**Background**
We build auxiliary equipment for injection moulders and sell it through regional dealers, who install and service it with ordinary tools. Their customers run horizontal presses and still take parts and sprues out by hand. They need a take-out manipulator that stands on the fixed platen, lifts the part and the sprue out from above with separate arms, and sets them down beside the press.

**Goals**
- Carry 3 kg on the part arm, tool included, centred up to 100 mm before the tool's mounting face, and 0.5 kg on the sprue arm.
- Travel at least 1,100 mm along the press's side, stopping wherever the operator chooses.
- Go down at least 720 mm.
- Reach at least 780 mm out from the middle of the mounting holes with the part arm.
- Move the two arms separately toward the mould, 250 mm for the part and 100 mm for the sprue. Two resting places each will do.
- Turn the part from upright to flat.
- Complete a cycle in 10 s.
- Arms that are up stay up if air or power fails.

**Constraints**
- 300 units a year; factory cost at most 5,000 euros.
- At most 2,300 mm long, 1,650 mm deep and 230 kg. The mould crane passes 1,350 mm above the mounting face.
- Mounting: four M16 at 250 x 110 mm.
- Tools: four M6 at 60 x 40 mm, with two 4 mm dowels 30 mm apart.
- Single-phase 220 V, 500 W rated; plant air at 0.5 to 0.8 MPa.
- Press signals to EUROMAP 67.
- Oil mist and plastic dust.

**Design reasoning**

## What the cycle asks of each axis

Only the traverse must stop anywhere. The other motions need two places each, so air and fixed stops can do them. The cost aim settles it: one servo axis, and air for the rest.

I estimate the moving mass at 92 kg, with payload, cables and the rotor's inertia. The load cases are:

- **Traverse:** 1.6 m/s, reached at 4.5 m/s², takes 92 x 4.5 = 414 N.
- **Lift:** the final stage moves twice as far as the piston. About 6 kg of middle stage and twice 7 kg of final stage, wrist and load need (6 + 14) x 9.81 = 196 N.
- **Flip:** 3 kg, 152 mm from the pivot, is 4.5 N m.
- **Lost position:** the carriage arrives at an end at full speed with 92 x 1.6² / 2 = 118 J.

## Fitting under the crane and over the press

| Choice | Taken | Rejected, and why |
|---|---|---|
| Vertical travel | Two stages of 400 mm, coupled by a belt | A single mast in the same guide blocks: their top is at 604 mm, so its rail would reach 604 + 720 = 1,324 mm, and its hose loop would pass the crane's 1,350 |
| Crosswise travel | Two slides on one frame that rides on the carriage | One moving ram: the arms could not move separately |
| Traverse drive | Fixed belt, motor on the carriage | Motor on the beam: saves 2.7 kg of 92, but needs a belt loop of about 3.7 m instead of 2 m |
| Control box | Over the beam, on the frame | Wholly behind the beam: 80 + 448 + 1,221 = 1,749 mm deep, over 1,650 |
| End of traverse | Hydraulic absorbers, then rubber | Braking alone: 118 J / 710 N = 166 mm, with 62.5 mm left after the far limit flag |

The length goes into 1,250 mm of travel, a 320 mm frame, 140 mm of overrun, and 328 mm for stops and caps: 2,038 mm. Each further 100 mm of beam would add about 4 kg with its rails.

The mass limit makes the crosswise frame, slide plates and arm stages aluminium. Steel in the same sections would weigh 2.9 times as much.

## A beam that holds its rails true

The main beam is a 160 x 100 steel box with a 10 mm wall, which takes the threads directly. Two welded beds are ground in one holding and carry 20 mm ball rails 110 mm apart, each pushed against six dowels.

With both arms forward, the centre of the carriage's 85 kg lies about 0.4 m in front of the beam's middle: 85 x 9.81 x 0.4 = 334 N m. That is 334 / 0.11 / 2 = 1.5 kN on a rail block, plus 0.2 kN of weight, against a rating of 17.8 kN.

## Driving the traverse

A 400 W servo gives 1.27 N m through 8:1 to a 32-tooth AT5 pulley, 160 mm a turn.

| | Needed | Available |
|---|---|---|
| Peak force | 414 N | 710 N |
| Effective force, three moves in 10 s | 191 N | 379 N |
| Motor speed at 1.6 m/s | 4,800 rpm | 5,000 rpm |
| Pull on the gearbox shaft in normal moves, belt at 500 N | 1.0 kN | 1.5 kN |

Two 60 mm idlers lead the belt over the pulley. That is the least diameter for the back of this steel-corded belt.

## Stopping a lost carriage

A striker under the carriage meets an absorber of 40 mm stroke and 200 J on the beam's rear face. If the drive still pushes, the blow is 118 + 710 x 0.04 = 146 J. At 80 % efficiency that is 146 / (0.8 x 0.04) = 4.6 kN, and the striker's 8 mm dowel sees 91 MPa in shear. The rubber buffers touch only for the last 4 mm. If the drive pushes at an end, the belt loads the gearbox shaft with up to 500 + 1,210 N = 1.7 kN, briefly over its rated 1.5. Before release, either the drive's limit must come down from 710 to 500 N, which gives 1.5 kN and still exceeds the 414 N needed, or the gearbox needs output bearings for 1.7 kN.

This stop also sizes the crosswise frame. It bends the two 40 x 80 profiles sideways by about 1.2 kN m. On 2 x 11 cm³ that is 55 MPa, or 110 if the arms swing through, against some 170 for 6063-T6.

## Arms that reach down and stay up

The part arm's 32 mm cylinder pulls up with 339 N at 0.49 MPa, against the 196 N needed. The sprue arm has a 25 mm cylinder with 202 N, against about (6 + 2 x 3.2) x 9.81 = 122 N. One run of each belt is clamped to the slide and the other to the final stage, so 600 mm/s at the piston gives 1,200 at the tool.

A spring-driven 8 mm pin shoots under a lug on the middle stage when the air fades or the valves lose power. The stage can sink only 2.5 mm before it rests on the pin, and the tool 5 mm.

## Flipping the part, gripping the sprue

A 40 mm cylinder turns the flip block on a crank with a lever of 20 mm at both ends: 560 N x 0.02 = 11.2 N m, against 4.5. Its own end caps are the stops at 0 and 90 degrees. The sprue arm carries a bought finger gripper with hardened, toothed jaws. At 40 N a jaw, 0.5 kg needs a friction of 4.9 / 80 = 0.06 at rest; the grip through the jolt at the arm's stops is to be tested.

## Making 300 a year

Sawn, laser-cut and jig-drilled pieces need little tooling. I pay for dies and moulds only where the section or shape earns them.

| Pieces | Material | Process and what it asks |
|---|---|---|
| Pedestal, beam, rail beds | S235 | Cut and welded; seats machined afterwards |
| Carriage plate, hangers | S235 | Laser-cut; working faces milled |
| Belt plates, switch plates, lugs, flags | S235 | Laser-cut or sawn; simple holes |
| Covers, trays, box, hood | DC01 | Laser-cut, edges brushed, then bent, 2 mm inside radius; box corners rolled |
| Slide plates, stage ends, wrist sides | 6061-T6 | Laser-cut; bores and threads afterwards |
| End stops, anchor, absorber holders, flip block | 6061-T6 | Milled from the block |
| Clamp blocks, gripper stem, chain posts | 6061-T6 | Sawn bar, jig-drilled |
| Crosswise profiles, arm stages | 6063-T6 | Extruded, constant section |
| Idlers | 6061-T6 | Turned, with a bearing seat in each face |
| Idler and pulley pins | 42CrMo4 | Turned |
| Wrist pins, jaws | C45 | Turned or milled, then hardened |
| End caps | ABS | Injection moulded, with draft |

The box shells, lid, trays and arm covers are too large to tumble, and square edges can hurt someone. Their flat blanks therefore pass through a brush machine before bending, which breaks the edges.

Motor, gearbox, rails, belts, brushes, cylinders, valves, absorbers, filters and electrics are bought, so dealers can get spares.

## Lines across five moving joints

Five link chains carry the lines: one along the beam, one to each slide and one over each arm. Inside the final stages the tubes run down a 14 mm wide void. The supply sockets sit in a closed box on the beam's tray and do not move.

## Building and servicing it

1. Weld, machine and paint pedestal and beam; join them on dowels.
2. Fit rails, blocks, flags and end stops; lay the belt on.
3. Add the carriage with its drive, thread the belt, clamp it and tighten it with the jack screws; then screw a brush to each end of the carriage plate.
4. Add the crosswise frame, then the overrun absorbers.
5. Build each arm with its slide plate on the bench and set it on the frame's guide blocks.
6. Fit the crosswise cylinders, wrist, gripper, box, chains and lines; set switches and throttles; close the caps.

For service, the arm covers come off with button-head screws, and the covers over the box's filter mats clip off. Each arm belt is tightened by draw screws in the stage's ends.

## Check against the brief

| Target | Verdict |
|---|---|
| 3 kg and 0.5 kg | Lift and flip met by calculation; the swing of the lowered arms and the grip on the sprue to be tested |
| Traverse 1,100 mm, free stops | Met: 1,250 mm, servo |
| Down 720 mm | Met: 800 mm |
| Reach 780 mm | Met: 877 mm to the arm's centre line |
| Crosswise 250 and 100 mm | Met: 300 and 125 mm |
| Upright to flat | Met: 90 degrees |
| Cycle 10 s | To be tested: the motions add up to about 7 s, without valve delays |
| Raised arms stay up | Met by the lock pins; to be tested with air cut, and with power cut |
| 2,300 x 1,650 mm | Met: 2,038 x 1,481 mm, with the part slide fully forward |
| Crane at 1,350 mm | Met: 1,293 mm, arms up |
| 230 kg | Estimated at 198 kg; to be weighed |
| 220 V, 500 W | Voltage met; rated power to be measured, as acceleration peaks exceed it |
| Air at 0.5 to 0.8 MPa | Met at the upper end, regulated to 0.49 MPa; at 0.5 MPa the pressure drop in the lines is to be tested |
| Mounting and tool holes | Met: four 18 mm holes for M16 at 250 x 110 mm; four M6 at 60 x 40 mm, with two 4 mm dowel holes 30 mm apart |
| EUROMAP 67 | Signals provided; to be tested on a press |
| Oil mist and dust | To be tested, and the box's cooling with it; rail blocks have wipers and the arm belts covers. The traverse belt lies open along the beam, so a brush ahead of each idler sweeps it. Bare openings would let dust into the control box, so its fan blows inward through a filter mat, and each of its two vents has one too. The 2 mm slots round the two knock-outs in the box's panel are still bare; foil has to be stuck over them from inside |
| 5,000 euros | Not costed; one servo, mostly stock cylinders and laser-cut parts serve it, but the parts list has to be priced before release |

Trade-offs I accept:

- The air axes rest only at their stops, so changing a crosswise position means moving an absorber by hand.
- The descent is timed; no switch reports the arms fully down.

One weak spot I don't accept, because it can hurt someone:

- The pins lock only raised arms. Partway down, closed valves hold them, and only while the air lasts, so there the need to stay up is missed. Each lift cylinder needs a rod clamp that a spring shuts when air or power fails; its holding force and the room for it have to be worked out.

The model that follows doesn't have these clamps yet, which holds up its release.

design.py (build123d, millimetres) builds the pieces and their assembly, and ends with product, the parts list, where each made piece names the folder of its shop programs. Its other words: bodies: what moves as one, the first standing still; joins: how the copies of a body hold; joints: a tree, each at 0 in the pose drawn; loops: pins that close a linkage; couples: gears, screws, belts and cables; cables: drawn only; order: each copy with the way it comes from, and how far; show: about six seconds of the product at work; stands: false if it is held, hung or bolted down; mounted: what a wall, door or bench holds; edge: stands at a table's edge; yearly: how many are made in a year; spec: the ratings, loads, sizes and flows of such a product; drives: what moves each axis; tools: tool points with their payload. Part 1 of 5:

FILE: design.py
"""Take-out robot for injection presses: a servo traverse, and two telescopic arms moved by air."""
import functools
import math
from collections import defaultdict, namedtuple
from contextlib import contextmanager

from build123d import *


# ---------------------------------------------------------------- stock and standards
THIN, SHEET, STRIP = 1.52, 1.9, 3.04  # sheet gauges
PLATE_6, PLATE_8, PLATE_10, PLATE_13, PLATE_16, PLATE_19 = 6.35, 7.94, 9.53, 12.7, 15.88, 19.05
BEND_R, BOX_CORNER = 2, 16  # inside every bend, and inside the control box's rolled corners
LEAD_IN = 0.4  # chamfer on seats and pins
EDGE_BREAK = 0.4  # on the pedestal's open edges
PITCH = {3: 0.5, 4: 0.7, 5: 0.8, 6: 1, 8: 1.25, 10: 1.5}  # ISO coarse threads
CLEAR = {3: 3.4, 4: 4.5, 5: 5.5, 6: 6.6, 8: 9, 10: 11}
CLINCH = {3: (4.2, 6.3, 1.5), 4: (5.4, 7.9, 2)}  # self-clinching nuts: hole, body and height
SPOT = {4: 8, 5: 10, 6: 11, 8: 14}  # counterbores for ISO 4762 heads
FINE, ROD_PITCH = 1.5, 1.25  # cylinder noses and absorbers; piston rods
G18, G18_PITCH = 9.73, 0.907  # G1/8 ports
EAST, WEST, BACK, FRONT, UP, DOWN = (1, 0, 0), (-1, 0, 0), (0, 1, 0), (0, -1, 0), (0, 0, 1), (0, 0, -1)

# ---------------------------------------------------------------- strokes
Z_RANGE = (-60, 1190)
STAGE_STROKE = 400  # each arm goes down twice as far
X1_RANGE, X2_RANGE = (-120, 180), (0, 125)
FLIP, JAW_STROKE, LOCK_STROKE = 90, 5, 10

# ---------------------------------------------------------------- main beam and pedestal
BEAM_W, BEAM_H, BEAM_WALL, BEAM_R = 160, 100, 10, 15
BEAM_TOP, BEAM_SKIM = 462, 0.5  # the rail beds' tops; they and the seat for the pedestal are ground after welding
BED_Y, BED_T = (37, 67), 3.5  # bright bars, stitched to the straightened tube in a jig that holds them true
DATUM_PINS, DATUM_PITCH, DATUM_RISE = 6, 300, 3  # each rail is pushed against a row of dowels
DECK = BEAM_TOP - BED_T
CAP_SEAMS = (-245, 1500)
BEAM_MID = sum(CAP_SEAMS) / 2
CAP_LAP = 55
BEAM_L = CAP_SEAMS[1] - CAP_SEAMS[0] + 2 * CAP_LAP
BEAM_BOTTOM = DECK - BEAM_H
BEAM_AXIS = BEAM_BOTTOM + BEAM_H / 2
FOOT_L, FOOT_W = 300, 160
FOOT_BOLTS, FOOT_HOLE = (250, 110), 18  # M16 into the press's platen
SIDE_Y, WELD_BEVEL = 74, 3  # each side plate is bevelled from both faces and welded right through, so no fillet stands under the M16 heads
RIB_W = 2 * SIDE_Y - PLATE_8
SEAT_T, SEAT_TOP = 14, BEAM_BOTTOM + BEAM_SKIM  # milled after welding
SEAT_Z = SEAT_TOP - SEAT_T
SEAT_X, SEAT_PLAY = (-140, 700), 2
SIDE_OUTLINE = [(-146, PLATE_19), (146, PLATE_19), (215, 199, 50), (680, 286, 40), (696, SEAT_Z), (-134, SEAT_Z), (-96, 275, 80)]
RIBS = {"Post rib": (20, PLATE_19), "Bracket rib": (430, 250)}  # x and lower edge
BEAM_BOLTS = [(x, y) for x in (-100, 110, 340, 520, 660) for y in (-45, 45)]
BEAM_DOWELS, DOWEL_D, DOWEL_L, DOWEL_RISE = [(-70, 0), (620, 0)], 8, 20, 8

# ---------------------------------------------------------------- end caps
Cap = namedtuple("Cap", "w h depth lap corner tip_corner taper slant round panel")
BEAM_CAP = Cap(BEAM_W, BEAM_H, 150, CAP_LAP, 15, 22, 3, 12, 14, (110, 60))
FRAME_W, PROFILE_W, PROFILE_H = 320, 40, 80
FRAME_CAP = Cap(FRAME_W, PROFILE_H, 92, 38, 7, 22, 4, 20, 14, (240, 46))
CAP_WALL, CAP_GAP, CAP_DRAFT, CAP_PAD, PAD_DRAFT = 3, 1.2, 1, 18, 0.55
CAP_SCREW_X, BEAM_CAP_SCREW_Z, CAP_NOTCH = 14, 26, (52, 96)
SHUT_OFF = 3.5  # degrees: the notch's sides lean so, and the steel that fills it in the mould
GILL_L, GILL_W, GILL_ANGLE, PANEL_DEEP = 20, 6, 55, 0.8

# ---------------------------------------------------------------- ball rails
Rail = namedtuple("Rail", "w h waist screw head sink top gap block_w block_l steel_l along across tap_deep")
RAIL_20 = Rail(20, 17.5, 14.6, 5, 9.5, 8.5, 30, 4.6, 44, 77.5, 50.5, 36, 32, 6)
RAIL_15 = Rail(15, 12.5, 11, 4, 7.5, 5.3, 24, 4.5, 34, 57, 40, 26, 26, 6)  # low series
RAIL_PITCH = 60
TRAVERSE_RAIL, TRAVERSE_RAIL_Y = (1720, 29), 55  # length and holes
CROSS_RAIL, CROSS_RAIL_Y = (780, 13), -605
ARM_RAIL = (680, 11)

# ---------------------------------------------------------------- carriage and traverse drive
FRAME_X = 65  # middle of the carriage and of the crosswise frame
CARRIAGE_W = 224
CARRIAGE_Z = BEAM_TOP + RAIL_20.top
FRAME_Z = CARRIAGE_Z + PLATE_13
TRAVERSE_BLOCKS = [(FRAME_X + x, y) for x in (-115, 115) for y in (-TRAVERSE_RAIL_Y, TRAVERSE_RAIL_Y)]
TOOTH_PITCH, TOOTH_H, TOOTH_TIP, TOOTH_ROOT, BELT_LAND, BELT_BACK = 5, 1.2, 2.5, 3.5, 0.6, 0.9  # AT5
GROOVE_W, GROOVE_DEEP, BELT_SQUEEZE = 3.7, 1.3, 0.2  # in the clamps
DRIVE_X, DRIVE_Z, DRIVE_TEETH, GEAR_RATIO, TRAVERSE_BELT_W = 95, 551, 32, 8, 25
DRIVE_R = DRIVE_TEETH * TOOTH_PITCH / (2 * math.pi)
IDLER_D, IDLER_W, IDLER_Z = 60, 28, 518  # the smallest roller for the back of a steel-corded AT5 belt
IDLER_X = DRIVE_R + BELT_BACK + IDLER_D / 2
BELT_Z = IDLER_Z - IDLER_D / 2 + BELT_SQUEEZE  # the belt's back, which faces up; its tension presses it on the idlers
WINDOW_L = 178
BRUSH_W, BRUSH_T, BRUSH_H, BRUSH_SCREW_Y = 30, 4, 10, 10  # the belt's brushes pass between the buffers
BRUSH_SCREW_Z = FRAME_Z - BRUSH_H / 2
MOUNT_Y, MOUNT_W, MOUNT_TOP, MOUNT_SCREWS = 19, WINDOW_L - 2, 583, (-38, 0, 38)
HOOD_RISE, HOOD_POSTS, HOOD_NOTCH = 45, [(x, 9) for x in (-38, 38)], (11, 559)  # over the pulleys; a notch in hood and mount passes two leads
SERVO_W, SERVO_PILOT, SERVO_PCD = 60, 50, 70  # 60 mm servo flange
SERVO_BOLTS = [(i * SERVO_PCD / 8**0.5, j * SERVO_PCD / 8**0.5) for i in (-1, 1) for j in (-1, 1)]
GEARBOX_L, GEARBOX_SHAFT, GEARBOX_SHOULDER, MOTOR_L, MOTOR_SHAFT = 80, 16, 5, 120, 14
GEARBOX_Y = MOUNT_Y + PLATE_13
KEY_W, KEY_L = 5, 25  # DIN 6885 A 5 x 5
Bearing = namedtuple("Bearing", "d outside w inner")
B6000, B688 = Bearing(10, 26, 8, 15.1), Bearing(8, 16, 5, 10.6)
Clip = namedtuple("Clip", "groove t slot lug back")
CLIP_10, CLIP_8 = Clip(9.6, 1, 1.1, 3.3, 1.8), Clip(7.6, 0.8, 0.9, 3.2, 1.5)  # DIN 471
Pin = namedtuple("Pin", "foot_d foot_l collar_d collar_l d seat_l clip plate screw screw_l")
IDLER_PIN = Pin(12, 12, 14.5, MOUNT_Y - IDLER_W / 2, B6000.d, IDLER_W, CLIP_10, PLATE_13, 5, 10)
PRESS, SLIP, PIN_END = 0.03, 0.01, 2  # over a reamed hole, under a bearing's bore, beyond a circlip
RING_PRESS, DOWEL_PRESS = 0.014, 0.02  # under a bearing's outer ring, N7; under an m6 dowel
SWITCH_GAP = 1.5  # set by the switch's thread; it senses to 2.5
STOP_L, STOP_W, STOP_H, STOP_CHANNEL = 45, 90, 49, 48
STOP_X = 359 * TOOTH_PITCH / 2  # from the beam's middle
STOP_BOLT, STOP_SLOT, STOP_POCKET, STOP_SINK, BUFFER_D, BUFFER_Z = (10, 34.5), (13, CLEAR[8]), (21, 17), 25, 20, 40
BUFFER_H, BUFFER_STUD = 20, 10
BELT_GROOVE, STOP_GROOVE_L = TRAVERSE_BELT_W + 0.2, TRAVERSE_BELT_W + GROOVE_W + 0.5
STOP_CLAMP_SCREWS = [(x, y) for x in (-12.5, 12.5) for y in (-18.5, 18.5)]
LUG_IN, LUG_L, LUG_W, LUG_H, LUG_SCREW_Y, JACK_Z = 38, 16, 44, 18, 14, 9  # a lug stands so far inside each end stop
SWITCH_X, SWITCH_Y = -15, 24
Z_SWITCHES = {"limit": (SWITCH_X, -SWITCH_Y), "zone": (SWITCH_X, SWITCH_Y)}
FLAG_L, FLAG_W, FLAG_H, FLAG_SCREW_IN, FLAG_LEAD = 70, 12, 25, 10, 5
FLAGS = [SWITCH_X + z + s * (FLAG_LEAD + FLAG_L / 2) for z, s in zip(Z_RANGE, (-1, 1))]  # each covers the whole overrun up to its buffers
ZONE = (SWITCH_X + 550, FLAGS[1] + FLAG_L / 2)  # the arms are clear of the press; it also tells the far flag from the home one
ZONE_MID, ZONE_L, ZONE_SCREWS = sum(ZONE) / 2, ZONE[1] - ZONE[0], 4

# ---------------------------------------------------------------- overrun absorbers on the beam's rear face
OVERRUN_D, OVERRUN_L, OVERRUN_STROKE, OVERRUN_ROD = 25, 125, 40, 8  # M25 x 1.5
OVERRUN_BUTTON_D, OVERRUN_BUTTON_L, OVERRUN_FLATS, OVERRUN_FLATS_L = 22, 15, 23, 12
OVERRUN_REACH, OVERRUN_PROUD = OVERRUN_STROKE + OVERRUN_BUTTON_L, 5  # the button out of the body, and the body out of its holder
OVERRUN_HOLDER_L, OVERRUN_HOLDER_W, OVERRUN_HOLDER_Z = 60, 35, (-57, 18)  # heights in the holder count from the absorber's axis
OVERRUN_FIXING_X, OVERRUN_DOWEL_Z, OVERRUN_SCREW_Z, OVERRUN_SINK = 18, -26, -44, 10
OVERRUN_Y, OVERRUN_Z = (BEAM_W + OVERRUN_HOLDER_W) / 2, 460
STRIKER_L, STRIKER_W, STRIKER_H, STRIKER_SCREWS, STRIKER_TAP = 50, 25, 45, (-14, 14), 15
DOWEL_HOLE_DEEP = 12
BUFFER_SQUEEZE = 4  # the buffers touch so far before an absorber's stroke ends
BUFFER_TRAVEL = STOP_X - STOP_L / 2 - BUFFER_H - FRAME_W / 2  # of the carriage, from the beam's middle
OVERRUN_X = BUFFER_TRAVEL + BUFFER_SQUEEZE + STRIKER_L / 2 + OVERRUN_BUTTON_L  # from the beam's middle to each absorber's body
OVERRUN_HOLDER_X = OVERRUN_X + OVERRUN_PROUD + OVERRUN_HOLDER_L / 2
OVERRUN_FIXINGS = [BEAM_MID + s * OVERRUN_HOLDER_X + t * OVERRUN_FIXING_X for s in (-1, 1) for t in (-1, 1)]

# ---------------------------------------------------------------- crosswise frame
FRAME_TOP = FRAME_Z + PROFILE_H
FRAME_AXIS = FRAME_Z + PROFILE_H / 2
NEAR_FACE, FAR_FACE = FRAME_X + FRAME_W / 2, FRAME_X - FRAME_W / 2
NEAR_X, FAR_X = NEAR_FACE - PROFILE_W / 2, FAR_FACE + PROFILE_W / 2
FRAME_REAR, FRAME_SEAM, PROFILE_L = 250, -1085, 1352
PROFILE_Y = FRAME_REAR - PLATE_10 - PROFILE_L / 2
SLOT_W, SLOT_LIP, SLOT_WIDE, SLOT_DEEP, SLOT_Z, CORE_D, PROFILE_R = 8.2, 4.5, 20, 12.2, 20, 6.8, 3  # slot 8 series
UPPER_SLOT = FRAME_AXIS + SLOT_Z
FRAME_BOLTS = [(x, y) for x in (FAR_X, NEAR_X) for y in (-100, 100)]
FRAME_DOWELS = [(x - math.copysign((PROFILE_W + DOWEL_D) / 2, x - FRAME_X), y) for x, y in FRAME_BOLTS]  # the profiles are pushed against them
NUT_STRIP, CORE_TAP = (12, 5), 23
CROSS_CYLINDER_X, CROSS_CYLINDER_Z = 253, FRAME_AXIS
OWN_ABSORBER, FIXED_ABSORBER = (254, 583), (250, 611)  # x and z
ABSORBER_D, ABSORBER_L = 14, 105
ANCHOR_Y, ANCHOR_W, ANCHOR_Z, ANCHOR_SCREW_Y = (-520, -440), 43, (533, 596), 14
Coupling = namedtuple("Coupling", "d outside body flats length stud")  # floating joints
LIFT_JOINT, X1_JOINT, X2_JOINT = Coupling(10, 24, 32, 17, 57, 20), Coupling(10, 22, 15, 17, 26, 12), Coupling(8, 20, 28, 13, 55, 12)
ANCHOR_NOTCH_Z = CROSS_CYLINDER_Z + X1_JOINT.outside / 2 + 1.5  # the product slide's joint lies sunk in the anchor
BOLT_GRIP = 15  # under the counterbores of anchor and front stop
HOLDER_L, HOLDER_LEG, HOLDER_R, HOLDER_SCREW_Y = 42, 7, 13, 12
FRONT_STOP_Y, FRONT_STOP_L, FRONT_STOP_W, FRONT_STOP_H, FRONT_STOP_SCREWS = -1004, 58, 30, 43, (22, 46)
SWITCH_PLATES, SWITCH_PLATE_L, SWITCH_PLATE_H = (-552, -352), 54, 44  # opposite each cylinder's bracket when its rod is drawn in

# ---------------------------------------------------------------- arms: a runs along x from the final stage, b from it toward its slide
ARM_X = 95
Cylinder_ = namedtuple("Cylinder_", "bore stroke length tube cap nose nose_l rod thread reach")  # reach: shoulder to rod thread, drawn in
STOCK_REACH = 28
Y1_CYLINDER = Cylinder_(32, STAGE_STROKE, 470, 33.6, 36, 24, 22, 12, 10, STOCK_REACH + 113)
Y2_CYLINDER = Cylinder_(25, STAGE_STROKE, 464, 26.5, 30, 22, 22, 10, 10, STOCK_REACH)
X1_CYLINDER = Cylinder_(25, 300, 364, 26.5, 30, 22, 22, 10, 10, STOCK_REACH)
X2_CYLINDER = Cylinder_(20, 125, 185, 21.3, 27, 22, 20, 8, 8, STOCK_REACH)
CYLINDER_CAP, ROD_THREAD_L = 17, 22
Arm = namedtuple("Arm", "name y side end t cylinder")  # t: of its final stage, which thickens away from the rail
PRODUCT, RUNNER = Arm("product", -697, -1, 385, 25, Y1_CYLINDER), Arm("runner", -337, 1, 410, 20, Y2_CYLINDER)
FINAL_W, STAGE_T, FINAL_VOID, FINAL_WALL, FINAL_TOP, FINAL_SCREW_A = 40, 20, 14, 3, 1110, 13.5
TUBE_EXIT = (12, 40, 28)  # width, length and height over the end
EXTRUSION_R = 1
STAGE_A, STAGE_VOIDS, STAGE_WALL, STAGE_END_SCREWS = (-20, 40), ((-11, -6), (6, 30)), 4, (0, 35)
STAGE_B = STAGE_T + RAIL_15.top
STAGE_Z, STAGE_L = 788, 690
HANGER_B = STAGE_B + STAGE_T / 2 + RAIL_15.top
FINAL_BLOCKS, HANGER_BLOCKS = (905, 1075), (480, 575)  # heights with the arm up
SLIDE_Z = FRAME_TOP + RAIL_15.top
SLIDE_TOP = SLIDE_Z + PLATE_13
SLIDE_B, SLIDE_BULGE, SLIDE_NOTCH, SLIDE_BLOCKS = (-20, 105), 134, (-26, 88, 70), (12, 76)
BRACKET_SEAT_A, BRACKET_RELIEF = 94, 2  # from here outward both edges are milled square for the cylinder's bracket
HANGER_A, HANGER_BOTTOM, HANGER_SCREWS = (-55, 80), 448, range(-45, 71, 23)
LIFT_A, LIFT_B, LIFT_HOLE = 43, 111, 34  # the vertical cylinder's axis
UPPER_SEAT, UPPER_SEAT_SCREW, UPPER_SEAT_SINK = (66, 38, 24), 24, 6.5
LOWER_SEAT, LOWER_SEAT_SCREW, LOWER_SEAT_TOP = (44, 40, 22), 14, 532
NOSE_FREE = 8  # from a seat to its cylinder's shoulder: a lock nut, and room to turn the ports to the front
BELT_A, ARM_BELT_W, PULLEY_TEETH, PULLEY_SPAN, PULLEY_W = 62, 16, 20, 625, 21
PULLEY_R = PULLEY_TEETH * TOOTH_PITCH / (2 * math.pi)
PULLEY_B = STAGE_T / 2 - BELT_LAND + PULLEY_R
PULLEY_PIN = Pin(9, 7.5, 10.5, BELT_A - PULLEY_W / 2 - STAGE_A[1] - PLATE_8, B688.d, PULLEY_W, CLIP_8, PLATE_8, 4, 8)
PULLEY_PLATE_H, PULLEY_SCREW_Z, BELT_ADJUST, DRAW_SCREW_A = 56, 18, 3, STAGE_A[1] + PLATE_8 / 2
CLAMP_W, CLAMP_H, CLAMP_SCREW_A, CLAMP_SCREW_Z, CLAMP_GROOVE_L = 34, 40, 12.5, 10, 20
SLIDE_CLAMP_Z, FINAL_CLAMP_Z = (STAGE_Z - PULLEY_SPAN / 2 + teeth * TOOTH_PITCH for teeth in (17, 105))
OUTER_RUN = PULLEY_B + PULLEY_R
STOP_LUG, STOP_LUG_Z, STOP_LUG_SCREW = (32, 48, 25), (519, 1092), 6
LUG_A, LUG_SEAT_W = STAGE_A[0] + 1.5, STOP_LUG[2] + 0.3  # each lug is keyed into a seat with room for the bar's tolerance, and set against the flank that takes the blow
LUG_SEATS = [STOP_LUG_Z[0], *(STOP_LUG_Z[1] - 32 * k for k in range(4))]  # the upper lug's seats and its absorber's thread set the depth
ABSORBER_A, ABSORBER_B = -40, (30, 58)
LOCK_A, LOCK_Z, LOCK_W, LOCK_L, LOCK_PIN, LOCK_SCREW = -36, 500, 29, 45, 8, 10
UP_SWITCH = (-40, 526)
COVER_A, COVER_B, COVER_FLANGE = 82, (-7, 50), 33
COVER_SCREWS, COVER_FLANGE_SCREW = (8, 36), 50
BRACKET_SCREWS = (195, 215)
GUARD_Z, GUARD_SCREWS, GUARD_FLANGE = (1040, 1118, 1262), (1050, 1100), 11
END_LAP = 6.5  # of the stage ends over the rail; the chain guard passes 5.6 away
STRAP_TOP = 1162  # stiffens the guard's neck
POST_TOP, POST_T = 800, 12
CHEEK_Z, CHEEK_DEEP = (686, 772, 810), 27  # foot, where the slant starts, and top
HUB_A, HUB_B, HUB_SIZE, HUB_SCREW = -105, 66, (26, 62, 18), 25  # sensor hub on the slide

# ---------------------------------------------------------------- wrist and gripper; y is b here
HEAD_W, HEAD_B, HEAD_H, HEAD_SCREWS = 48.3, (-24, 42), 28, (-12, 30)
PIVOT_B, PIVOT_Z, CRANK, WRIST_PIN, CRANK_PIN_L = -6, 175, 20, 8, 40  # the crank pin stands CRANK ahead of and above the pivot
SWING_Z, WRIST_CYLINDER_W, WRIST_CYLINDER_Z, KNUCKLE_L, KNUCKLE_W = 340, 45, (232, 326), 30, 11.6
WRIST_SIDE = [(HEAD_B[0], PRODUCT.end), (HEAD_B[0], PRODUCT.end - HEAD_H, 2), (-5, PRODUCT.end - HEAD_H, 4), (-5, 242, 4), (-27, 242, 4),
              (-27, 160, 6), (30, 160, 6), (30, PRODUCT.end - HEAD_H, 4), (HEAD_B[1], PRODUCT.end - HEAD_H, 2), (HEAD_B[1], PRODUCT.end)]
FLIP_W, FLIP_FACE, FLIP_SLOT, FLIP_SLOT_L, FLIP_SLOT_FLOOR = 46, 42, 12, 72, 9
FLIP_OUTLINE = [(FLIP_FACE, -20), (FLIP_FACE, 30), (12, 30, 10), (-12, 6, 12), (-12, -12, 10), (20, -12, 8), (28, -20, 3)]
BUSH_D, BUSH_L, BUSH_FLANGE = 10, 9.5, 15
TIE_B, TIE_Z, TIE_W, TIE_H, UNION_D = -19, 218, 16, 20, 10
TOOL_W, TOOL_H, TOOL_T, TOOL_HOLES = 80, 60, 10, (60, 40)
TOOL_SCREWS, TOOL_DOWELS = [(a, z) for a in (-15, 15) for z in (-10, 10)], (-15, 15)
HEAD_DOWELS = [(HEAD_B[0] + 6, -6), (HEAD_B[1] - 6, 6 - HEAD_H)]  # b, and z under the arm's end
SMALL_DOWEL_D, SMALL_DOWEL_L, SMALL_DOWEL_IN = 4, 12, 7
DIAMOND_LAND, DIAMOND_FLANK = 1, 30  # the second of each pair is a diamond pin, which only keeps the side plate from turning
GRIPPER_HEAD, STEM, STEM_SCREW = (56, 60, 32), (16, 34, 69), 9
GRIPPER_W, GRIPPER_T, GRIPPER_L, FINGER_A, FINGER_L = 36, 24, 52, 13, 16
STEM_Z = RUNNER.end - GRIPPER_HEAD[2] - STEM[2]
GRIPPER_Z = STEM_Z - 4  # a thin nut between them locks the gripper's turn
JAW_T, JAW_W, JAW_L, JAW_SCREWS = 5, 18, 39, (4, 11)
JAW_PAD, JAW_STEP, JAW_TEETH, JAW_PITCH, JAW_BITE = 20, 1, 8, 2, 0.9

# ---------------------------------------------------------------- cable chains
Link = namedtuple("Link", "name pitch h w")
SMALL_LINK, LARGE_LINK = Link("Small", 32, 24, 36), Link("Large", 45, 28, 54)
LINK_WALL, LINK_PLAY, LINK_PIN, END_RISE = 2, 0.3, 6, 3
LINK_SLACK = 4  # degrees beyond straight, and beyond the bend
END_SCREWS = (0.65, 1.0)  # in pitches from the end's pin
Chain = namedtuple("Chain", "name link start heading inward before bend after fixed moving")


def chain_span(link, bend):
    """Between the two runs of a chain that turns back in so many hinges."""
    return link.pitch / math.tan(math.pi / (2 * bend))


def arm_chain(arm):
    a = FINAL_W / 2 - END_RISE - SMALL_LINK.h / 2 - chain_span(SMALL_LINK, 6)
    return Chain(f"{arm.name} arm chain", SMALL_LINK, (ARM_X + a, arm.y, 725), UP, EAST, 16, 6, 2, f"{arm.name} slide", f"{arm.name} final stage")


LARGE_RISE = LARGE_LINK.h / 2 + END_RISE
BEAM_TRAY_X, BEAM_TRAY_W, BEAM_TRAY_SCREWS, BEAM_TRAY_SCREW_Z = (420, 1545), 104, (570, 870, 1170, 1470), 385
BEAM_TRAY_FLOOR = FRAME_Z - 2 * LARGE_RISE - chain_span(LARGE_LINK, 6)
CROSS_TRAY_Y, CROSS_TRAY_W, CROSS_TRAY_FLOOR, CROSS_TRAY_SCREWS = (-880, -20), 130, 526, (-850, -450, -50)
TRAY_LIP = 32
Z_CHAIN = Chain("traverse chain", LARGE_LINK, (825, 149, BEAM_TRAY_FLOOR + LARGE_RISE), EAST, UP, 3, 6, 20, "base", "carriage")
X1_CHAIN = Chain("product slide chain", LARGE_LINK, (-130, -675, CROSS_TRAY_FLOOR + LARGE_RISE), FRONT, UP, 2, 7, 3, "carriage", "product slide")
X2_CHAIN = Chain("runner slide chain", LARGE_LINK, (-190, -537, CROSS_TRAY_FLOOR + LARGE_RISE), FRONT, UP, 1, 7, 6, "carriage", "runner slide")
Y1_CHAIN, Y2_CHAIN = arm_chain(PRODUCT), arm_chain(RUNNER)
CHAIN_ROOF = CROSS_TRAY_FLOOR + 2 * LARGE_RISE + chain_span(LARGE_LINK, 7)
CHAIN_HANGER_SCREWS = {"product": (-12, 8), "runner": (72, 97)}  # b
CHAIN_ARM_SCREW_Y = (88, 104)
SOCKET_X, SOCKET_Z = 424, 345  # the plugs stand clear of the tray's end
SOCKETS = {"press": 102, "pendant": 132, "mains": 162}
INLET_Y, INLET_L, INLET_W, INLET_H, INLET_EAR, INLET_GAP = SOCKETS["pendant"], 96, 94, 72, 18, 0.3  # the closed box behind them
FILTER_X, FILTER_Z, FILTER_SCREW, FILTER_SCREW_Z = 250, 388, 28, 26  # the striker passes over its knob
SUPPLY_LANES = {"air": (10, -15), "press": (9, -4.5), "pendant": (8, 5), "mains": (10, 15)}  # diameter, and place across the chain
RELIEF_X, RELIEF_SIZE, RELIEF_SCREW = Z_CHAIN.start[0] - 90, (16, 62, 28), 25

# ---------------------------------------------------------------- control box
BOX_Y, BOX_EAVES, BOX_TOP, BOX_EAR, LID_RUN = (-198, FRAME_REAR), 828, 910, 858, 59
BOX_MID = sum(BOX_Y) / 2
BOX_L = BOX_Y[1] - BOX_Y[0]
BOX_FLOOR = FRAME_TOP + SHEET
BOX_SEAM_X, BOX_RIM, BOX_SCREW_Z, LID_SCREW_Z = 165, 30, 604, 846
BOX_BOLTS = [(x, y) for x in (FAR_X, NEAR_X) for y in (-175, 65)]
WALL_SCREWS, END_WALL_SCREWS, LID_SCREWS = (-40, 206), (-40, 190), (-141, 193)
GAUGES, KNOCK_OUTS, GAUGE_W, GAUGE_SCREW = [(-72, 790), (-72, 733)], [(7, 790), (7, 733)], 30, 10
REGULATOR, REGULATOR_NECK, BUTTON, BUTTON_D = (-72, 641), 30, (7, 641), 12
FAN_AT, FAN_W, FAN_T, FAN_SCREW, FAN_GUARD_T = (100, 770), 60, 25, 25, 2
FAN_FILTER_BASE, FAN_FILTER_T = 3, 10
VENTS, VENT_L, VENT_W, VENT_SLOTS = [(60, 770), (150, 770)], 44, 5, range(-16, 17, 8)  # each has the same slots and filter as the fan
TUBE_SLOT_Y, TUBE_SLOT_Z, TUBE_SLOT = -102, 690, (150, 24)
FLOOR_GROMMETS = {"Large grommet": ((-25, 149), 50), "Small grommet": ((162, 50), 30)}
Unit = namedtuple("Unit", "x y w l h")  # on the floor, by a tab at each end in y
TAB_L, TAB_T, TAB_SCREW = 12, 2, 7
UNITS = {"Servo controller": Unit(175, 156, 70, 140, 180), "Power supply": Unit(115, 160, 30, 129, 97), "Braking resistor": Unit(65, 140, 40, 156, 20),
         "Contactor": Unit(-25, 70, 45, 58, 78), "Breaker": Unit(22, 180, 36, 80, 72), "Safety relay": Unit(22, 60, 23, 99, 114),
         "Valve manifold": Unit(0, -105, 50, 136, 20), "Ejector": Unit(172, -130, 20, 70, 30)}
VALVE_PITCH, VALVE_H, VALVE_PORT = 16, 28, 10
VALVES = {**dict.fromkeys(("Y1", "X1", "wrist", "Y2", "X2"), "Double valve"), "vacuum": "Vacuum valve", "gripper": "Single valve", "locks": "Lock valve"}
MANIFOLD_INLET = -20  # along the manifold, from its middle
BOARD_AT, BOARD_W, BOARD_L, BOARD_T, BOARD_HOLES, BOARD_RISE = (115, -85), 90, 200, 1.6, (80, 95), 10
SENSORS = ["pressure", "vacuum", "X1", "X2", "limit", "zone"]  # each on a plug of its own
BOARD_PLUGS = {"supply": (-26, 92), "fan": (-10, 92), "contactor": (8, 92), "reset": (27, 92), "stop": (8, 81), "pendant": (-5, 68), "press": (-36, 33), "controller": (35, 42),
               "valves": (-36, -25), "product hub": (-14, -90), "runner hub": (12, -90), **{name: (37, -14 - 13 * k) for k, name in enumerate(SENSORS)}}


# ================================================================ features
def grid(along, across):
    return [(i * along / 2, j * across / 2) for i in (-1, 1) for j in (-1, 1)]


def rail_holes(rail):
    return [(k - (rail[1] - 1) / 2) * RAIL_PITCH for k in range(rail[1])]


def block_holes(rail, places):
    return [(x + u, y + v) for x, y in places for u, v in grid(rail.along, rail.across)]


def toward(point, way):
    return Location(Plane(point, z_dir=way))


def slab(x0, x1, y0, y1, z0, z1, mode=Mode.ADD):
    with Locations(((x0 + x1) / 2, (y0 + y1) / 2, (z0 + z1) / 2)):
        Box(abs(x1 - x0), abs(y1 - y0), abs(z1 - z0), mode=mode)


def rounds(points, way, d, length, mode=Mode.ADD):
    with Locations(*(toward(p, way) for p in points)):
        Cylinder(d / 2, length, align=(Align.CENTER, Align.CENTER, Align.MIN), mode=mode)


def drilled(points, way, d, depth):
    rounds(points, way, d, depth, Mode.SUBTRACT)


def tapped(points, way, d, depth, pitch=None):
    """A blind thread, and its core hole three pitches deeper."""
    pitch = pitch or PITCH[d]
    drilled(points, way, d, depth)
    drilled(points, way, round(d - pitch + 0.01, 1), depth + 3 * pitch)


def counterbored(points, way, d, depth, sink):
    drilled(points, way, CLEAR[d], depth)
    drilled(points, way, SPOT[d], sink)


def coned(points, way, wide, narrow):
    with Locations(*(toward(p, way) for p in points)):
        Cone(wide / 2, narrow / 2, (wide - narrow) / 2, align=(Align.CENTER, Align.CENTER, Align.MIN), mode=Mode.SUBTRACT)


def countersunk(points, way, d, depth):
    drilled(points, way, CLEAR[d], depth)
    coned(points, way, 2.24 * d + 0.1, CLEAR[d])


def seat(points, way, d, depth):
    """A reamed or bored hole with its lead-in."""
    drilled(points, way, d, depth)
    coned(points, way, d + 2 * LEAD_IN, d)


def outline(plane, corners):
    """A closed shape through (u, v) corners; a third number rounds that corner."""
    with BuildSketch(plane) as shape:
        with BuildLine():
            Polyline(*(c[:2] for c in corners), close=True)
        make_face()
        for c in corners:
            if len(c) > 2:
                fillet(shape.vertices().sort_by_distance((c[0], c[1], 0))[0], c[2])
    return shape.sketch


def folded(plane, path, t, r=BEND_R):
    """The section of a bent sheet that lies to the left of path."""
    path = [Vector(p) for p in path]
    ways = [(b - a).normalized() for a, b in zip(path, path[1:])]
    lefts = [Vector(-w.Y, w.X) for w in ways]
    near, far = [], []
    for k, p in enumerate(path):
        m, n = lefts[max(k - 1, 0)], lefts[min(k, len(lefts) - 1)]
        q = p + (m + n) * (t / (1 + m.dot(n)))
        radii = [(), ()] if k in (0, len(path) - 1) else [(r + t,), (r,)][:: 1 if m.cross(n).Z > 0 else -1]
        near.append((p.X, p.Y, *radii[0]))
        far.append((q.X, q.Y, *radii[1]))
    return outline(plane, near + far[::-1])


def slots(plane, places, length, width, depth, angle=0):
    """Round-ended slots, cut from plane against its normal."""
    with BuildSketch(plane) as shape:
        with Locations(*places):
            SlotOverall(length, width, rotation=angle)
    extrude(shape.sketch, amount=-depth, mode=Mode.SUBTRACT)


def turned(profile, mode=Mode.ADD):
    """Revolves (radius, z) corners about z."""
    revolve(outline(Plane.XZ, profile), Axis.Z, mode=mode)


def tooth_places(length):
    """Middles of the belt's teeth over a clamp of that length."""
    count = round(length / TOOTH_PITCH)
    return [(k - (count - 1) / 2) * TOOTH_PITCH for k in range(count)]


def chain_pins(chain):
    """Each pin of a chain, with the way in which the link after it runs and the way to the inside of the bend."""
    at, heading, inward, pins = Vector(chain.start), Vector(chain.heading), Vector(chain.inward), []
    for k in range(chain.before + chain.bend + chain.after):
        turn = math.pi / chain.bend * min(max(k + 1 - chain.before, 0), chain.bend)
        way = heading * math.cos(turn) + inward * math.sin(turn)
        pins.append((at, way, inward * math.cos(turn) - heading * math.sin(turn)))
        at += way * chain.link.pitch
    return pins


def end_screws(chain, moving):
    """Where the screws enter a chain's fixed or moving end, and the way they point."""
    at, way, inward = chain_pins(chain)[-1] if moving else (Vector(chain.start), -Vector(chain.heading), Vector(chain.inward))
    return [at + way * (k * chain.link.pitch) - inward * (chain.link.h / 2 + END_RISE) for k in END_SCREWS], inward


# ================================================================ pedestal and main beam
def make_foot_plate():
    with BuildPart() as plate:
        with BuildSketch():
            RectangleRounded(FOOT_L, FOOT_W, 3)
            with GridLocations(*FOOT_BOLTS, 2, 2):
                Circle(FOOT_HOLE / 2, mode=Mode.SUBTRACT)
        extrude(amount=PLATE_19)
    return plate.part


def make_pedestal_side():
    with BuildPart() as side:
        extrude(outline(Plane.XZ, SIDE_OUTLINE), amount=PLATE_8 / 2, both=True)
        chamfer(side.faces().filter_by(Plane.XZ).edges(), EDGE_BREAK)
        for z, inward in ((PLATE_19, 1), (SEAT_Z, -1)):
            for s in (-1, 1):
                bevel = [(s * PLATE_8 / 2, z), (s * (PLATE_8 / 2 - WELD_BEVEL), z), (s * PLATE_8 / 2, z + inward * WELD_BEVEL)]
                extrude(outline(Plane.YZ, bevel), amount=SEAT_X[1], both=True, mode=Mode.SUBTRACT)
    return side.part


def make_rib(name):
    with BuildPart() as rib:
        Box(PLATE_8, RIB_W, SEAT_Z - RIBS[name][1], align=(Align.CENTER, Align.CENTER, Align.MIN))
    return rib.part


def make_seat_plate():
    with BuildPart() as plate:
        slab(*SEAT_X, -BEAM_W / 2, BEAM_W / 2, 0, SEAT_T)
        fillet(plate.edges().filter_by(Axis.Z), 3)
        drilled([(x, y, 0) for x, y in BEAM_BOLTS], UP, CLEAR[10], SEAT_T)
        seat([(x, y, SEAT_T) for x, y in BEAM_DOWELS], DOWN, DOWEL_D - DOWEL_PRESS, SEAT_T)
    return plate.part


def flag_screws(length, count):
    return [(length - 2 * FLAG_SCREW_IN) * (k / (count - 1) - 0.5) for k in range(count)]


FLAG_SCREWS = [(x + u, -SWITCH_Y) for x in FLAGS for u in flag_screws(FLAG_L, 2)] + [(ZONE_MID + u, SWITCH_Y) for u in flag_screws(ZONE_L, ZONE_SCREWS)]
DATUMS = [((k - (DATUM_PINS - 1) / 2) * DATUM_PITCH, TRAVERSE_RAIL_Y - (RAIL_20.w + SMALL_DOWEL_D) / 2) for k in range(DATUM_PINS)]


def make_rail_bed():
    """The rear one, from the middle of the beam's top."""
    with BuildPart() as bed:
        slab(-TRAVERSE_RAIL[0] / 2, TRAVERSE_RAIL[0] / 2, *BED_Y, 0, BED_T)
        drilled([(x, TRAVERSE_RAIL_Y, BED_T) for x in rail_holes(TRAVERSE_RAIL)], DOWN, CLEAR[RAIL_20.screw], BED_T)
        seat([(x, y, BED_T) for x, y in DATUMS], DOWN, SMALL_DOWEL_D - DOWEL_PRESS, BED_T)
    return bed.part


def make_main_beam():
    """About its own axis, from its middle."""
    top, under, wall = BEAM_H / 2, SEAT_TOP - BEAM_AXIS, BEAM_WALL + 1
    on_top = lambda places: [(x - BEAM_MID, y, top) for x, y in places]
    on_side = lambda s, places: [(x - BEAM_MID, s * BEAM_W / 2, z - BEAM_AXIS) for x, z in places]
    with BuildPart() as beam:
        with BuildSketch(Plane.YZ):
            RectangleRounded(BEAM_W, BEAM_H, BEAM_R)
            RectangleRounded(BEAM_W - 2 * BEAM_WALL, BEAM_H - 2 * BEAM_WALL, BEAM_R - BEAM_WALL, mode=Mode.SUBTRACT)
        extrude(amount=BEAM_L / 2, both=True)
        slab(SEAT_X[0] - SEAT_PLAY - BEAM_MID, SEAT_X[1] + SEAT_PLAY - BEAM_MID, -BEAM_W, BEAM_W, -BEAM_H, under, Mode.SUBTRACT)
        drilled([(x, s * TRAVERSE_RAIL_Y, top) for x in rail_holes(TRAVERSE_RAIL) for s in (-1, 1)], DOWN, RAIL_20.screw, wall)
        drilled([(x, s * y, top) for x, y in DATUMS for s in (-1, 1)], DOWN, SMALL_DOWEL_D - DOWEL_PRESS, wall)
        drilled([(s * (STOP_X + STOP_BOLT[0]), t * STOP_BOLT[1], top) for s in (-1, 1) for t in (-1, 1)], DOWN, 8, wall)
        drilled([(x, y, top) for x, y in grid(2 * (STOP_X - LUG_IN), 2 * LUG_SCREW_Y)], DOWN, 6, wall)
        drilled(on_top(FLAG_SCREWS), DOWN, 4, wall)
        drilled([(x - BEAM_MID, y, under) for x, y in BEAM_BOLTS], UP, 10, wall)
        seat([(x - BEAM_MID, y, under) for x, y in BEAM_DOWELS], UP, DOWEL_D + PRESS, wall)
        cap_screws = [(x + s * CAP_SCREW_X, BEAM_AXIS + t * BEAM_CAP_SCREW_Z) for x, s in zip(CAP_SEAMS, (-1, 1)) for t in (-1, 1)]
        for s in (-1, 1):
            drilled(on_side(s, cap_screws), (0, -s, 0), 4, wall)
        drilled(on_side(1, [(x, BEAM_TRAY_SCREW_Z) for x in BEAM_TRAY_SCREWS] + [(FILTER_X + s * FILTER_SCREW, FILTER_Z + FILTER_SCREW_Z) for s in (-1, 1)]), FRONT, 5, wall)
        drilled(on_side(1, [(x, OVERRUN_Z + OVERRUN_SCREW_Z) for x in OVERRUN_FIXINGS]), FRONT, 8, wall)
        seat(on_side(1, [(x, OVERRUN_Z + OVERRUN_DOWEL_Z) for x in OVERRUN_FIXINGS]), FRONT, DOWEL_D - DOWEL_PRESS, wall)
    return beam.part


def cap_face(cap, inset=0):
    """The cap's slanted end, or a plane so far under it."""
    lean = math.radians(cap.slant)
    middle = cap.depth - cap.h / 2 * math.tan(lean)
    return Plane((middle, 0, 0), x_dir=BACK, z_dir=(math.cos(lean), 0, -math.sin(lean))).offset(-inset)


def cap_body(cap, inset):
    """The outside of an end cap along +x, or with an inset the room in it."""
    grow, draft = CAP_GAP + CAP_WALL - inset, math.tan(math.radians(CAP_DRAFT))
    far = cap.depth + 5
    with BuildPart() as body:
        for x, less, corner in ((0, 0, cap.corner), (cap.lap + 2, (cap.lap + 2) * draft, cap.corner), (far, far * draft + cap.taper, cap.tip_corner)):
            with BuildSketch(Plane.YZ.offset(x)):
                RectangleRounded(cap.w + 2 * (grow - less), cap.h + 2 * (grow - less), corner - inset)
        loft(ruled=True)
        split(bisect_by=cap_face(cap, inset), keep=Keep.BOTTOM)
        fillet(body.faces().filter_by(cap_face(cap)).sort_by(Axis.X)[-1].edges(), cap.round - inset)
    return body.part


def cap_outside(cap):
    """With the sunk panel and its three gills."""
    with BuildPart() as body:
        add(cap_body(cap, 0))
        with BuildSketch(cap_face(cap)):
            RectangleRounded(*cap.panel, 8)
        extrude(amount=-PANEL_DEEP, taper=35, mode=Mode.SUBTRACT)
        with BuildSketch(cap_face(cap, PANEL_DEEP)):
            with Locations(*((k * cap.panel[0] / 5, GILL_L / 2 + 2 - cap.panel[1] / 2) for k in (-1, 0, 1))):
                SlotOverall(GILL_L, GILL_W, rotation=-GILL_ANGLE)
        extrude(amount=-PANEL_DEEP, taper=35, mode=Mode.SUBTRACT)
    return body.part


def cap_room(cap, screw_z):
    """The room inside, less the pads that the screws draw onto the beam."""
    with BuildPart() as room:
        add(cap_body(cap, CAP_WALL))
        for s in (-1, 1):
            for z in (-screw_z, screw_z):
                for x in (-1, cap.lap + 45):
                    inward = (x - cap.lap) * math.tan(math.radians(PAD_DRAFT))
                    with BuildSketch(Plane.YZ.offset(x)):
                        with Locations((s * (cap.w / 2 + 2), z)):
                            Rectangle(4 + 2 * inward, CAP_PAD + 4 * inward)
                loft(mode=Mode.SUBTRACT)
    return room.part


def cap_notch():
    """In the beam cap's top, for the end stop."""
    length, half = CAP_NOTCH[0], CAP_NOTCH[1] / 2
    mouth = half + (length + 1) * math.tan(math.radians(SHUT_OFF))
    with BuildPart() as notch:
        extrude(outline(Plane.XY.offset(BEAM_H / 2 - 5), [(-1, -mouth), (length, -half, 3), (length, half, 3), (-1, mouth)]), amount=15, dir=UP)
    return notch.part


def make_cap(cap, screw_z, notched):
    with BuildPart() as shell:
        add(cap_outside(cap))
        add(cap_room(cap, screw_z), mode=Mode.SUBTRACT)
        if notched:
            add(cap_notch(), mode=Mode.SUBTRACT)
        for s in (-1, 1):
            drilled([(CAP_SCREW_X, s * (cap.w / 2 + 6), z) for z in (-screw_z, screw_z)], (0, -s, 0), CLEAR[4], 8)
    return shell.part


def make_beam_cap():
    return make_cap(BEAM_CAP, BEAM_CAP_SCREW_Z, True)


def make_frame_cap():
    return make_cap(FRAME_CAP, SLOT_Z, False)


STOP_LAND, STOP_SHOULDER = BELT_Z - BELT_BACK - BELT_LAND - DECK, BELT_Z - BELT_SQUEEZE - DECK


def make_end_stop():
    """Carries two buffers toward -x, and holds the belt's end in its toothed channel."""
    with BuildPart() as stop:
        Box(STOP_L, STOP_W, STOP_H, align=(Align.CENTER, Align.CENTER, Align.MIN))
        fillet(stop.edges().filter_by(Axis.Z), 2)
        slab(-STOP_L, STOP_L, -STOP_CHANNEL / 2, STOP_CHANNEL / 2, STOP_SHOULDER, STOP_H, Mode.SUBTRACT)
        slab(-STOP_L, STOP_L, -BELT_GROOVE / 2, BELT_GROOVE / 2, STOP_LAND, STOP_H, Mode.SUBTRACT)
        slots(Plane.XY.offset(STOP_SHOULDER), [(x, 0) for x in tooth_places(STOP_L)], STOP_GROOVE_L, GROOVE_W, STOP_SHOULDER - STOP_LAND + GROOVE_DEEP, 90)
        bolts = [(STOP_BOLT[0], s * STOP_BOLT[1]) for s in (-1, 1)]
        slots(Plane.XY.offset(STOP_H), bolts, *STOP_SLOT, STOP_H)
        slots(Plane.XY.offset(STOP_H), bolts, *STOP_POCKET, STOP_SINK)
        tapped([(x, y, STOP_SHOULDER) for x, y in STOP_CLAMP_SCREWS], DOWN, 5, 11)
        tapped([(-STOP_L / 2, s * STOP_BOLT[1], BUFFER_Z) for s in (-1, 1)], EAST, 6, 13)
    return stop.part


def make_belt_plate():
    with BuildPart() as plate:
        with BuildSketch():
            RectangleRounded(STOP_L, STOP_CHANNEL - 1, 2)
            with Locations(*STOP_CLAMP_SCREWS):
                Circle(CLEAR[5] / 2, mode=Mode.SUBTRACT)
        extrude(amount=PLATE_6)
    return plate.part


def make_tension_lug():
    """Its jack screw pushes an end stop outward, which tightens the belt to 500 N, and then bears the belt's pull."""
    with BuildPart() as lug:
        Box(LUG_L, LUG_W, LUG_H, align=(Align.CENTER, Align.CENTER, Align.MIN))
        countersunk([(0, s * LUG_SCREW_Y, LUG_H) for s in (-1, 1)], DOWN, 6, LUG_H)
        drilled([(-LUG_L / 2, 0, JACK_Z)], EAST, 6, LUG_L)
    return lug.part


def make_switch_flag(length=FLAG_L, screws=2):
    with BuildPart() as flag:
        Box(length, FLAG_W, FLAG_H, align=(Align.CENTER, Align.CENTER, Align.MIN))
        countersunk([(x, 0, FLAG_H) for x in flag_screws(length, screws)], DOWN, 4, FLAG_H)
    return flag.part


def make_overrun_holder():
    """About its absorber's axis, with the beam toward -y; two dowels take the blow."""
    half_l, half_w = OVERRUN_HOLDER_L / 2, OVERRUN_HOLDER_W / 2
    with BuildPart() as holder:
        slab(-half_l, half_l, -half_w, half_w, *OVERRUN_HOLDER_Z)
        seat([(-half_l, 0, 0)], EAST, OVERRUN_D, OVERRUN_HOLDER_L)
        counterbored([(s * OVERRUN_FIXING_X, half_w, OVERRUN_SCREW_Z) for s in (-1, 1)], FRONT, 8, OVERRUN_HOLDER_W, OVERRUN_SINK)
        seat([(s * OVERRUN_FIXING_X, -half_w, OVERRUN_DOWEL_Z) for s in (-1, 1)], BACK, DOWEL_D + PRESS, DOWEL_HOLE_DEEP)
    return holder.part


def make_striker():
    """Hangs under the carriage plate and meets an absorber with either end; a dowel takes the blow."""
    with BuildPart() as striker:
        Box(STRIKER_L, STRIKER_W, STRIKER_H, align=(Align.CENTER, Align.CENTER, Align.MAX))
        tapped([(x, 0, 0) for x in STRIKER_SCREWS], DOWN, 8, STRIKER_TAP)
        seat([(0, 0, 0)], DOWN, DOWEL_D + PRESS, DOWEL_HOLE_DEEP)
    return striker.part

def make_beam_tray():
    """From the beam's rear face, on the level of its own floor."""
    rise = BEAM_TRAY_SCREW_Z - BEAM_TRAY_FLOOR
    path = [(0, rise + 12), (0, -SHEET), (BEAM_TRAY_W, -SHEET), (BEAM_TRAY_W, TRAY_LIP)]
    with BuildPart() as tray:
        extrude(folded(Plane.YZ.offset(BEAM_TRAY_X[0]), path, SHEET), amount=BEAM_TRAY_X[1] - BEAM_TRAY_X[0], dir=EAST)
        slab(CAP_SEAMS[1] - 4, BEAM_TRAY_X[1], -1, 2 * SHEET, BEAM_BOTTOM - 12 - BEAM_TRAY_FLOOR, rise + 12, Mode.SUBTRACT)  # clears the beam's cap
        drilled([(x, 0, rise) for x in BEAM_TRAY_SCREWS], BACK, CLEAR[5], SHEET)
        drilled([(p.X, p.Y - BEAM_W / 2, 0) for p in end_screws(Z_CHAIN, False)[0]], DOWN, CLEAR[4], SHEET)
        drilled([(x, y - BEAM_W / 2, 0) for x, y in SOCKET_SCREWS + RELIEF_SCREWS], DOWN, CLEAR[4], SHEET)
    return tray.part


SOCKET_SCREWS = [(SOCKET_X + INLET_L / 2 + s * 18, INLET_Y - s * 26) for s in (-1, 1)]
INLET_COVER_SCREWS = [(SOCKET_X + INLET_L / 2 + s * (INLET_L / 2 + INLET_EAR - 7), INLET_Y + s * 15) for s in (-1, 1)]
RELIEF_SCREWS = [(RELIEF_X, Z_CHAIN.start[1] + s * RELIEF_SCREW) for s in (-1, 1)]
SOCKET_D, GLAND_D, STUD_D, SOCKET_EARTH = 20, 16, 4, (SOCKET_X + 54, INLET_Y - 4)


def inlet_xy(places, z):
    return [(x - SOCKET_X, y - INLET_Y, z) for x, y in places]


def make_socket_plate():
    """A trough across the beam tray: sockets for mains, press and pendant in one wall, and their cables' glands in the other."""
    half, rise, ear = INLET_W / 2 - INLET_GAP, SOCKET_Z - BEAM_TRAY_FLOOR, INLET_H - SHEET
    path = [(-INLET_EAR, ear), (0, ear), (0, 0), (INLET_L, 0), (INLET_L, ear), (INLET_L + INLET_EAR, ear)]
    with BuildPart() as plate:
        extrude(folded(Plane.XZ, path, SHEET), amount=half, both=True)
        for s in (-1, 1):
            slab(-INLET_L, 2 * INLET_L, s * (half - BEND_R), s * INLET_W, ear - BEND_R - 1, INLET_H, Mode.SUBTRACT)  # clears the cover's bends
        drilled([(0, y - INLET_Y, rise) for y in SOCKETS.values()], EAST, SOCKET_D + 0.3, SHEET)
        drilled([(INLET_L, y - INLET_Y, rise) for y in SOCKETS.values()], WEST, GLAND_D + 0.3, SHEET)
        drilled(inlet_xy(SOCKET_SCREWS, 0) + inlet_xy(INLET_COVER_SCREWS, ear), UP, CLINCH[4][0], SHEET)
        drilled(inlet_xy([SOCKET_EARTH], 0), UP, STUD_D, SHEET)
    return plate.part


def make_socket_cover():
    """Closes the trough's top and both its sides."""
    half, ear = INLET_W / 2, INLET_W / 2 - BEND_R - 4
    with BuildPart() as cover:
        extrude(folded(Plane.YZ.offset(-1), [(-half, 2), (-half, INLET_H), (half, INLET_H), (half, 2)], SHEET), amount=INLET_L + 2, dir=EAST)
        slab(-INLET_EAR, INLET_L + INLET_EAR, -ear, ear, INLET_H, INLET_H + SHEET)
        drilled(inlet_xy(INLET_COVER_SCREWS, INLET_H), UP, CLEAR[4], SHEET)
    return cover.part


# ================================================================ carriage
CHAIN_ARM_X = sum(p.X for p in end_screws(Z_CHAIN, True)[0]) / 2


def make_carriage_plate():
    at = lambda places, z=PLATE_13: [(x - FRAME_X, y, z) for x, y in places]
    with BuildPart() as plate:
        with BuildSketch():
            RectangleRounded(FRAME_W, CARRIAGE_W, 4)
            with Locations((DRIVE_X - FRAME_X, 0)):
                RectangleRounded(WINDOW_L, 2 * MOUNT_Y, 4, mode=Mode.SUBTRACT)
        extrude(amount=PLATE_13)
        counterbored(at(block_holes(RAIL_20, TRAVERSE_BLOCKS)), DOWN, 5, PLATE_13, 6)
        drilled(at(FRAME_BOLTS), DOWN, CLEAR[8], PLATE_13)
        drilled(at((DRIVE_X + x, MOUNT_Y + PLATE_13 / 2) for x in MOUNT_SCREWS), DOWN, CLEAR[6], PLATE_13)
        seat(at(FRAME_DOWELS), DOWN, DOWEL_D - DOWEL_PRESS, PLATE_13)
        drilled(at(Z_SWITCHES.values()), DOWN, 8, PLATE_13)
        drilled(at((CHAIN_ARM_X, y) for y in CHAIN_ARM_SCREW_Y), DOWN, 5, PLATE_13)
        drilled(at((FRAME_X + x, OVERRUN_Y) for x in STRIKER_SCREWS), DOWN, CLEAR[8], PLATE_13)
        seat(at([(FRAME_X, OVERRUN_Y)]), DOWN, DOWEL_D - DOWEL_PRESS, PLATE_13)
        for s in (-1, 1):
            tapped([(s * FRAME_W / 2, t * BRUSH_SCREW_Y, BRUSH_SCREW_Z - CARRIAGE_Z) for t in (-1, 1)], (-s, 0, 0), 4, 8)
    return plate.part


def make_chain_arm():
    with BuildPart() as arm:
        slab(-20, 20, CHAIN_ARM_SCREW_Y[0] - 10, Z_CHAIN.start[1] + LARGE_LINK.w / 2, 0, STRIP)
        fillet(arm.edges().filter_by(Axis.Z), 3)
        drilled([(0, y, 0) for y in CHAIN_ARM_SCREW_Y], UP, CLEAR[5], STRIP)
        drilled([(p.X - CHAIN_ARM_X, p.Y, 0) for p in end_screws(Z_CHAIN, True)[0]], UP, CLEAR[4], STRIP)
    return arm.part


def lead_notch(plane, depth):
    top = MOUNT_TOP - DRIVE_Z
    slots(plane, [(FLOOR_GROMMETS["Small grommet"][0][0] - DRIVE_X, top)], 2 * (MOUNT_TOP - HOOD_NOTCH[1]), HOOD_NOTCH[0], depth, 90)


def make_motor_mount():
    """About the drive's axis, from its face toward the belt; it closes the hood from behind."""
    foot, top, half = FRAME_Z - DRIVE_Z, MOUNT_TOP - DRIVE_Z, MOUNT_W / 2
    with BuildPart() as mount:
        extrude(outline(Plane.XZ, [(-half, foot), (half, foot), (half, top, 4), (-half, top, 4)]), amount=PLATE_13, dir=BACK)
        lead_notch(Plane.XZ, PLATE_13)
        seat([(0, PLATE_13, 0)], FRONT, SERVO_PILOT, PLATE_13)
        drilled([(x, 0, z) for x, z in SERVO_BOLTS], BACK, CLEAR[5], PLATE_13)
        seat([(s * IDLER_X, 0, IDLER_Z - DRIVE_Z) for s in (-1, 1)], BACK, IDLER_PIN.foot_d, PLATE_13)
        drilled([(x, 0, z) for x, z in HOOD_POSTS], BACK, 4, PLATE_13)
        tapped([(x, PLATE_13 / 2, foot) for x in MOUNT_SCREWS], UP, 6, 14)
    return mount.part


def make_pulley_hood():
    """About the drive's axis, from its inner face; it keeps fingers from the belt's nips."""
    low, top = FRAME_Z + 1 - DRIVE_Z, MOUNT_TOP - 1 - DRIVE_Z
    path = [(NEAR_FACE - PROFILE_W - 1 - DRIVE_X, 0), (-WINDOW_L / 2, 0), (-WINDOW_L / 2, HOOD_RISE + PLATE_13)]
    with BuildPart() as hood:
        extrude(folded(Plane.XY.offset(low), path, SHEET), amount=top - low, dir=UP)
        lead_notch(Plane.XZ.offset(SHEET), SHEET)
        drilled([(x, 0, z) for x, z in HOOD_POSTS], FRONT, CLEAR[4], SHEET)
    return hood.part


def make_wheel_pin(pin):
    """Its foot is pressed in up to the collar at z = 0, and held by a screw from behind; two bearings and a circlip follow."""
    foot, r, groove = (pin.foot_d + PRESS) / 2, (pin.d - SLIP) / 2, pin.collar_l + pin.seat_l + 0.05
    end = groove + pin.clip.slot + PIN_END
    with BuildPart() as part:
        turned([(0, -pin.foot_l), (foot - LEAD_IN, -pin.foot_l), (foot, 1 - pin.foot_l), (foot, 0), (pin.collar_d / 2, 0), (pin.collar_d / 2, pin.collar_l), (r, pin.collar_l),
                (r, groove), (pin.clip.groove / 2, groove), (pin.clip.groove / 2, groove + pin.clip.slot), (r, groove + pin.clip.slot), (r, end - LEAD_IN), (r - LEAD_IN, end), (0, end)])
        tapped([(0, 0, -pin.foot_l)], UP, pin.screw, pin.screw_l)
    return part.part


IDLER_BORE = 22


def make_idler():
    r, seat_r, half = IDLER_D / 2, (B6000.outside - RING_PRESS) / 2, IDLER_W / 2
    side = [(r, half - 1), (r - 1, half), (seat_r + LEAD_IN, half), (seat_r, half - LEAD_IN), (seat_r, half - B6000.w), (IDLER_BORE / 2, half - B6000.w)]
    with BuildPart() as idler:
        turned(side + [(x, -z) for x, z in side[::-1]])
    return idler.part


# ================================================================ crosswise frame
def profile_section():
    """40 x 80 with six slots, two cores and five voids; u across, v up."""
    w, h, neck, wide = PROFILE_W / 2, PROFILE_H / 2, SLOT_W / 2, SLOT_WIDE / 2
    half_slot = [(neck, 0), (neck, -SLOT_LIP), (wide, -SLOT_LIP), (wide, -SLOT_LIP - 2), (wide + SLOT_LIP + 2 - SLOT_DEEP, -SLOT_DEEP)]
    slot = half_slot + [(-u, v) for u, v in half_slot[::-1]]
    half = [(w, -h, PROFILE_R), *((w + v, z - u) for z in (-SLOT_Z, SLOT_Z) for u, v in slot), (w, h, PROFILE_R), *((u, h + v) for u, v in slot)]
    quarter = [(w - 3, 7), (w - 7.5, 7), (6, 13.5)]
    middle = quarter + [(-u, v) for u, v in quarter[::-1]]
    voids = [middle + [(-u, -v) for u, v in middle]] + [[(x + u, z + v) for u, v in ((-2.5, -2.5), (2.5, -2.5), (2.5, 2.5), (-2.5, 2.5))] for x, z in grid(PROFILE_W - 10, PROFILE_H - 10)]
    return half + [(-c[0], -c[1], *c[2:]) for c in half], voids


def make_cross_profile():
    outside, voids = profile_section()
    with BuildPart() as profile:
        extrude(outline(Plane.XZ, outside), amount=PROFILE_L / 2, both=True)
        for void in voids:
            extrude(outline(Plane.XZ, void), amount=PROFILE_L / 2, both=True, mode=Mode.SUBTRACT)
        drilled([(0, -PROFILE_L / 2, s * SLOT_Z) for s in (-1, 1)], BACK, CORE_D, PROFILE_L)
        for end in (-1, 1):
            drilled([(0, end * PROFILE_L / 2, s * SLOT_Z) for s in (-1, 1)], (0, -end, 0), 8, CORE_TAP)
    return profile.part


def make_nut_strip():
    with BuildPart() as strip:
        Box(NUT_STRIP[0], CROSS_RAIL[0], NUT_STRIP[1], align=(Align.CENTER, Align.CENTER, Align.MAX))
        drilled([(0, y, 0) for y in rail_holes(CROSS_RAIL)], DOWN, RAIL_15.screw, NUT_STRIP[1])
    return strip.part
